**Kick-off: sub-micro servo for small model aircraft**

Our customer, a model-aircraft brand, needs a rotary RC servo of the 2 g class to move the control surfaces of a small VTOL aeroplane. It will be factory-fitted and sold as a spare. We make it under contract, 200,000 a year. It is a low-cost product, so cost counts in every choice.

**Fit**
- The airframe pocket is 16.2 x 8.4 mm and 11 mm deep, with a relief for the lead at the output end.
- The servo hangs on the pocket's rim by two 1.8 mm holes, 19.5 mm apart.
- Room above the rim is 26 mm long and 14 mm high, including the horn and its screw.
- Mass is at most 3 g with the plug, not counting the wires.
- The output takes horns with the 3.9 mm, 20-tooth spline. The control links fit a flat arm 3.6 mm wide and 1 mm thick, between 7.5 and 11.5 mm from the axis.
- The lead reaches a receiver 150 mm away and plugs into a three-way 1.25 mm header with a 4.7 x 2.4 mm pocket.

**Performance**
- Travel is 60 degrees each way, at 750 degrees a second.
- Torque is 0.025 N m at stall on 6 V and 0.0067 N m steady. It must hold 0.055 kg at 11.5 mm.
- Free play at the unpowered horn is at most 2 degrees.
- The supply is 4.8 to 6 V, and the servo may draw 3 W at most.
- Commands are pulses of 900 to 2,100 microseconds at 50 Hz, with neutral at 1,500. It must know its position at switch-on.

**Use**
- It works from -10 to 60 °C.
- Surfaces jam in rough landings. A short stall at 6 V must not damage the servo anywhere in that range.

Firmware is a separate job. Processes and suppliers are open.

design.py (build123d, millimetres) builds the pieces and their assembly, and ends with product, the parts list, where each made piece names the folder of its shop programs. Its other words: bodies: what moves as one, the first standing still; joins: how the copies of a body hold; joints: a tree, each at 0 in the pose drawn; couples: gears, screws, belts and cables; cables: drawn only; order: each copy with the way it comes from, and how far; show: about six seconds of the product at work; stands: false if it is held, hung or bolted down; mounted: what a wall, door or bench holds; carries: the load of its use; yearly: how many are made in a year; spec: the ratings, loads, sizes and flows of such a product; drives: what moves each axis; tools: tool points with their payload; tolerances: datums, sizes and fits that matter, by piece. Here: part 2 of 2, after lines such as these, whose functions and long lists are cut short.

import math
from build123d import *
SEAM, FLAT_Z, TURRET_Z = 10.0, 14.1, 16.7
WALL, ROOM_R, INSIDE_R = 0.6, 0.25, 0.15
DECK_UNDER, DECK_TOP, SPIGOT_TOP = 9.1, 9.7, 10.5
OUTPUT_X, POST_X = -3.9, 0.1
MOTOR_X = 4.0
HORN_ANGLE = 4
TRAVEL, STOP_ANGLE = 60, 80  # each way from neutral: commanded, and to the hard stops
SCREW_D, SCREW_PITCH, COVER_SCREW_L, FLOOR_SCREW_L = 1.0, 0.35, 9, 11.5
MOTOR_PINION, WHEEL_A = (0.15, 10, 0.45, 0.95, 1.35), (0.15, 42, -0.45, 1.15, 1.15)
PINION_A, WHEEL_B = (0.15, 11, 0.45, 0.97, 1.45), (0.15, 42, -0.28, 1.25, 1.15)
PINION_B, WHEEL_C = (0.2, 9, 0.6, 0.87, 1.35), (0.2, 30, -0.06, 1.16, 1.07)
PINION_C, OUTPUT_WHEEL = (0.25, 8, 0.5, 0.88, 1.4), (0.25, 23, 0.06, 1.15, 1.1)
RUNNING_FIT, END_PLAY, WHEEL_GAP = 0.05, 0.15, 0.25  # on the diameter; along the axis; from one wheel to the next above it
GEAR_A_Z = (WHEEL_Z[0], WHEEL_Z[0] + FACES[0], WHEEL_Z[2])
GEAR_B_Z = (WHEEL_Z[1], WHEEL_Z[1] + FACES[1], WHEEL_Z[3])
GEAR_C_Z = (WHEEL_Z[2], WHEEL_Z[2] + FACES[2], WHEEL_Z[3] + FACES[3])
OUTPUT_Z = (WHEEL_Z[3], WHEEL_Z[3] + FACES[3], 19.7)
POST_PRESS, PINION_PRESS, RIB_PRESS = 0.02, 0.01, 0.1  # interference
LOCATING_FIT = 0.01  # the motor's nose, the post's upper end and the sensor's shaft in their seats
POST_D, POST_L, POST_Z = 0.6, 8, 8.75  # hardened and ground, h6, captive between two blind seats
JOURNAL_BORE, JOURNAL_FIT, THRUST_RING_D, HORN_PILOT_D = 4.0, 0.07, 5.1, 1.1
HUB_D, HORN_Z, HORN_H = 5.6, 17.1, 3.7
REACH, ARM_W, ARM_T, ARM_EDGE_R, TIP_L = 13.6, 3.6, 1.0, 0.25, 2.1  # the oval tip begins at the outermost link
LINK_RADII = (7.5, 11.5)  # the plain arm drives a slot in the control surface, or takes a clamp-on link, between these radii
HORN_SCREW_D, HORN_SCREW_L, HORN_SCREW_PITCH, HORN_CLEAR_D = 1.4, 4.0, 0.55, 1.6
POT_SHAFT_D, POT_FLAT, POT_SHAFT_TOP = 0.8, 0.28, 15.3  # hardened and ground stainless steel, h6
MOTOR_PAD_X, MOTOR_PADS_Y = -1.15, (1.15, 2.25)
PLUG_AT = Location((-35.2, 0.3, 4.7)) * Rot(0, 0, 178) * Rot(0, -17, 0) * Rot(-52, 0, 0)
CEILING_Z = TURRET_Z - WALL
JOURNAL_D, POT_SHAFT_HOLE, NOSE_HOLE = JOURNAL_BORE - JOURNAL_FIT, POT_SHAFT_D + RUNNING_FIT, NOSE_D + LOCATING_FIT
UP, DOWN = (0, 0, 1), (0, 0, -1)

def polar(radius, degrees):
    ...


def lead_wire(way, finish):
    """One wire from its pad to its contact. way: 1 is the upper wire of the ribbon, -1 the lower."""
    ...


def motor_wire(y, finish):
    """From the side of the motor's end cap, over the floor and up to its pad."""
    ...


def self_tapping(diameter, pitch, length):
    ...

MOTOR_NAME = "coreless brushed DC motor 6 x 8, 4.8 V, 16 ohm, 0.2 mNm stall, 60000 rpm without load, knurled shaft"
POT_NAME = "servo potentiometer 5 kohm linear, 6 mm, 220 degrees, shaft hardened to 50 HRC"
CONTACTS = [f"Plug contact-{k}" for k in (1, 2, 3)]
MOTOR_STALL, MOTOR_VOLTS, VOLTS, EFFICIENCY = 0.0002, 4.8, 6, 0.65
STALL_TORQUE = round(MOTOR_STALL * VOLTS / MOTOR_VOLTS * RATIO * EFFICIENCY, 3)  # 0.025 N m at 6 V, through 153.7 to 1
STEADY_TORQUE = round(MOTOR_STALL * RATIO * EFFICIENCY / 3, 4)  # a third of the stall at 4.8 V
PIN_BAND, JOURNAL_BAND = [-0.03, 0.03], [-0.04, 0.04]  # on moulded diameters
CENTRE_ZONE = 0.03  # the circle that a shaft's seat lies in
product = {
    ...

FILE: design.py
    "pieces": {
        "Gear cover": {"folder": "gear_cover", "material": "PA6", "finish": "#17171a plastic"},
        "Gear deck": {"folder": "gear_deck", "material": "PA6", "finish": "#17171a plastic"},
        "Lower case": {"folder": "lower_case", "material": "PA6", "finish": "#17171a plastic"},
        "Motor pinion": {"folder": "motor_pinion", "material": "acetal (POM)", "finish": "#ecebe4 plastic"},
        "Gear A": {"folder": "gear_a", "material": "acetal homopolymer (POM)", "finish": "#ecebe4 plastic"},
        "Gear B": {"folder": "gear_b", "material": "acetal homopolymer (POM)", "finish": "#ecebe4 plastic"},
        "Gear C": {"folder": "gear_c", "material": "acetal homopolymer (POM)", "finish": "#ecebe4 plastic"},
        "Output gear": {"folder": "output_gear", "material": "acetal homopolymer (POM)", "finish": "#ecebe4 plastic"},
        "Horn": {"folder": "horn", "material": "PA6", "finish": "#dfe2e8 plastic"},
        "Control board": {"folder": "control_board", "material": "FR4", "finish": "green plastic"},
        "Gear post": {"bought": f"ground micro shaft {POST_D} h6 x {POST_L}, length within 0.05, hardened to 50 HRC", "material": "stainless steel 420", "finish": "stainless steel", "grams": 0.017},
        "Motor": {"bought": MOTOR_NAME, "material": "steel", "finish": "nickel", "grams": 0.72},
        "Motor rotor": {"bought": MOTOR_NAME, "material": "copper", "finish": "copper", "grams": 0.13},
        "Potentiometer": {"bought": POT_NAME, "material": "PBT-GF30", "finish": "dark grey plastic", "grams": 0.07},
        "Potentiometer shaft": {"bought": POT_NAME, "material": "stainless steel 420", "finish": "stainless steel", "grams": 0.04},
        "Cover screw": {"bought": f"pan-head thread-forming micro screw PA {SCREW_D:g} x {COVER_SCREW_L}, cross recess", "material": "steel", "finish": "nickel", "grams": 0.045,
                        "threads": self_tapping(SCREW_D, SCREW_PITCH, COVER_SCREW_L)},
        "Floor screw": {"bought": f"small-head thread-forming micro screw PA {SCREW_D:g} x {FLOOR_SCREW_L}, cross recess", "material": "steel", "finish": "blackened steel", "grams": 0.053,
                        "threads": self_tapping(SCREW_D, SCREW_PITCH, FLOOR_SCREW_L)},
        "Horn screw": {"bought": "flange-head thread-forming screw PWA 1.4 x 4, cross recess", "material": "steel", "finish": "nickel", "grams": 0.08,
                       "threads": self_tapping(HORN_SCREW_D, HORN_SCREW_PITCH, HORN_SCREW_L)},
        "Plug housing": {"bought": "micro plug housing, 3 ways, 1.25 mm pitch", "material": "PA6", "finish": "#e4e6ea plastic", "grams": 0.04},
        "Plug contact": {"bought": "crimp socket terminal 1 A for 1.25 mm pitch, 28 to 32 AWG", "material": "phosphor bronze", "finish": "tin", "grams": 0.01},
    },
    "bodies": {
        "case": ["Lower case-1"],
        "output": ["Output gear-1", "Potentiometer shaft-1", "Horn-1", "Horn screw-1"],
        "gear C": ["Gear C-1"],
        "gear B": ["Gear B-1"],
        "gear A": ["Gear A-1"],
        "rotor": ["Motor rotor-1", "Motor pinion-1"],
    },
    "joins": [
        ["Gear post-1", "Gear deck-1", "press"],
        ["Motor-1", "Gear deck-1", "press"],
        ["Potentiometer-1", "Gear deck-1", "press"],
        ["Motor pinion-1", "Motor rotor-1", "press"],
        ["Horn-1", "Output gear-1", "press"],
        ["Control board-1", "Potentiometer-1", "solder"],
        *[[name, "Plug housing-1", "snap"] for name in CONTACTS],
    ],
    "joints": [
        {"name": "output", "type": "hinge", "on": "case", "moves": "output", "at": [OUTPUT_X, 0, TURRET_Z], "axis": UP, "range": [-TRAVEL - HORN_ANGLE, TRAVEL - HORN_ANGLE]},
        {"name": "gear C", "type": "hinge", "on": "case", "moves": "gear C", "at": [POST_X, 0, GEAR_C_Z[1]], "axis": UP},
        {"name": "gear B", "type": "hinge", "on": "case", "moves": "gear B", "at": [OUTPUT_X, 0, GEAR_B_Z[1]], "axis": UP},
        {"name": "gear A", "type": "hinge", "on": "case", "moves": "gear A", "at": [POST_X, 0, GEAR_A_Z[1]], "axis": UP},
        {"name": "rotor", "type": "hinge", "on": "case", "moves": "rotor", "at": [MOTOR_X, 0, DECK_UNDER], "axis": UP},
    ],
    "couples": [
        {"follows": "gear C", "drive": "output", "ratio": -OUTPUT_WHEEL[1] / PINION_C[1], "between": ["Gear C-1", "Output gear-1"]},
        {"follows": "gear B", "drive": "gear C", "ratio": -WHEEL_C[1] / PINION_B[1], "between": ["Gear B-1", "Gear C-1"]},
        {"follows": "gear A", "drive": "gear B", "ratio": -WHEEL_B[1] / PINION_A[1], "between": ["Gear A-1", "Gear B-1"]},
        {"follows": "rotor", "drive": "gear A", "ratio": -WHEEL_A[1] / MOTOR_PINION[1], "between": ["Motor pinion-1", "Gear A-1"]},
    ],
    # 750 degrees a second is 19,200 rpm at the motor, which leaves two thirds of the stall torque; the controller sets it.
    "drives": [{"joint": "output", "by": ["Motor-1", "Motor rotor-1"], "rated": STEADY_TORQUE, "peak": STALL_TORQUE, "speed": 750, "brake": False}],
    "tools": [{"on": "Horn-1", "at": list(Vector(OUTPUT_X, 0, HORN_Z + HORN_H - ARM_T / 2) + polar(LINK_RADII[-1], HORN_ANGLE)), "payload_kg": 0.055}],
    # Supply: 4.8 to 6 V from the receiver, 0.5 A at stall at most; red wire to J1.2, brown to J1.1, through 1 A contacts.
    # 3.3 V rail: regulator U2, 5 mA, for the controller U1, the gates of the bridge and the potentiometer.
    # Motor: MOSFET bridge Q1 to Q4 (1 A; the level shifters Q5 and Q6 interlock it, and it brakes the motor at the set angle), by the red and blue wires from J2.
    # Potentiometer: soldered into the board by its three pins, wiper to U1's analogue input.
    # Pulse, 900 to 2100 microseconds at 50 Hz: yellow wire to J1.3 and U1's capture input. There is no brake or stop button.
    # U1's firmware is no part of this design. The motor's wires are soldered to pads; the lead's are soldered into holes and crimped into the contacts.
    "cables": [
        lead_wire(1, "#4a2c25 plastic"), lead_wire(0, "#c4201c plastic"), lead_wire(-1, "#e09a22 plastic"),
        motor_wire(MOTOR_PADS_Y[0], "red plastic"), motor_wire(MOTOR_PADS_Y[1], "blue plastic"),
    ],
    # The wires are soldered on with the board, and the teeth greased before the cover goes on; neither is a step here
    # The lower case stands in the nest, and all goes in from above until the cover screws have closed it.
    "order": [
        {"put": ["Lower case-1"]},
        {"group": "motor", "steps": [{"put": ["Motor-1", "Motor rotor-1"]}, {"put": ["Motor pinion-1"], "from": UP, "travel": 4}]},
        {"group": "works", "steps": [
            {"put": ["Gear deck-1"]},
            {"put": ["Gear post-1"], "from": UP, "travel": 5},
            {"put": ["@motor"], "from": DOWN, "travel": 12},
            {"put": ["Potentiometer-1", "Potentiometer shaft-1"], "from": DOWN, "travel": 15},
            {"put": ["Control board-1"], "from": DOWN, "travel": 8}]},
        {"put": ["@works"], "from": UP, "travel": 12},
        {"put": ["Gear A-1"], "from": UP, "travel": 8},
        {"put": ["Gear B-1"], "from": UP, "travel": 8},
        {"put": ["Gear C-1"], "from": UP, "travel": 8},
        {"put": ["Output gear-1"], "from": UP, "travel": 8},
        {"put": ["Gear cover-1"], "from": UP, "travel": 12},
        {"put": ["Cover screw-1", "Cover screw-2"], "from": UP, "travel": 12},
        {"put": ["Floor screw-1"], "from": DOWN, "travel": 14},
        {"put": ["Horn-1"], "from": UP, "travel": 6},
        {"put": ["Horn screw-1"], "from": UP, "travel": 7},
        {"put": CONTACTS, "from": UP, "travel": 8},
        {"put": ["Plug housing-1"], "from": list(Plane(PLUG_AT).x_dir), "travel": 8},
    ],
    "show": [
        {"move": {"output": TRAVEL - HORN_ANGLE}, "seconds": 1.2},
        {"move": {"output": -TRAVEL - HORN_ANGLE}, "seconds": 2.0},
        {"move": {"output": TRAVEL / 2 - HORN_ANGLE}, "seconds": 1.2},
        {"move": {"output": -TRAVEL / 2 - HORN_ANGLE}, "seconds": 0.9},
        {"move": {"output": 0}, "seconds": 0.7},
    ],
    # The moulds' pins and inserts are corrected after the first shots. The shafts are never over size, so each running fit keeps 0.02 at least.
    "tolerances": {
        **{name: {"features": [{"at": [0, 0, WALL], "d": shaft + RUNNING_FIT, "size": PIN_BAND}]} for name, shaft in (("Gear A", POST_D), ("Gear B", POT_SHAFT_D), ("Gear C", POST_D))},
        "Output gear": {"features": [{"at": [0, 0, TURRET_Z - OUTPUT_Z[0]], "d": JOURNAL_D, "size": JOURNAL_BAND},
                                     {"at": [0, 0, WALL], "d": POT_SHAFT_D + LOCATING_FIT, "size": PIN_BAND}]},
        "Gear cover": {"features": [{"at": [x, 0, CEILING_Z + WALL / 2], "d": d, "size": band, "position": CENTRE_ZONE}
                                    for x, d, band in ((OUTPUT_X, JOURNAL_BORE, "H7"), (POST_X, POST_D + LOCATING_FIT, PIN_BAND))]},
        "Gear deck": {"features": [{"at": [x, 0, DECK_UNDER + WALL / 2], "d": d, "size": band, "position": CENTRE_ZONE}
                                   for x, d, band in ((OUTPUT_X, POT_SHAFT_HOLE, PIN_BAND), (POST_X, POST_D - POST_PRESS, PIN_BAND), (MOTOR_X, NOSE_HOLE, JOURNAL_BAND))]},
    },
    "stands": False,
    "mounted": ["Gear cover-1"],  # screwed to the airframe by its lugs
    "carries": [{"on": ["Horn-1"], "newtons": round(1000 * STALL_TORQUE / LINK_RADII[0], 1), "way": [0, 1, 0]}],  # the innermost link, at stall
    "spec": {
        "grams": 2.6,
        "volts": VOLTS, "watts": 3, "celsius": [-10, 60], "use": "model aircraft",
        "loads": [{"joint": "output", "newton_metres": STALL_TORQUE}],
    },
}
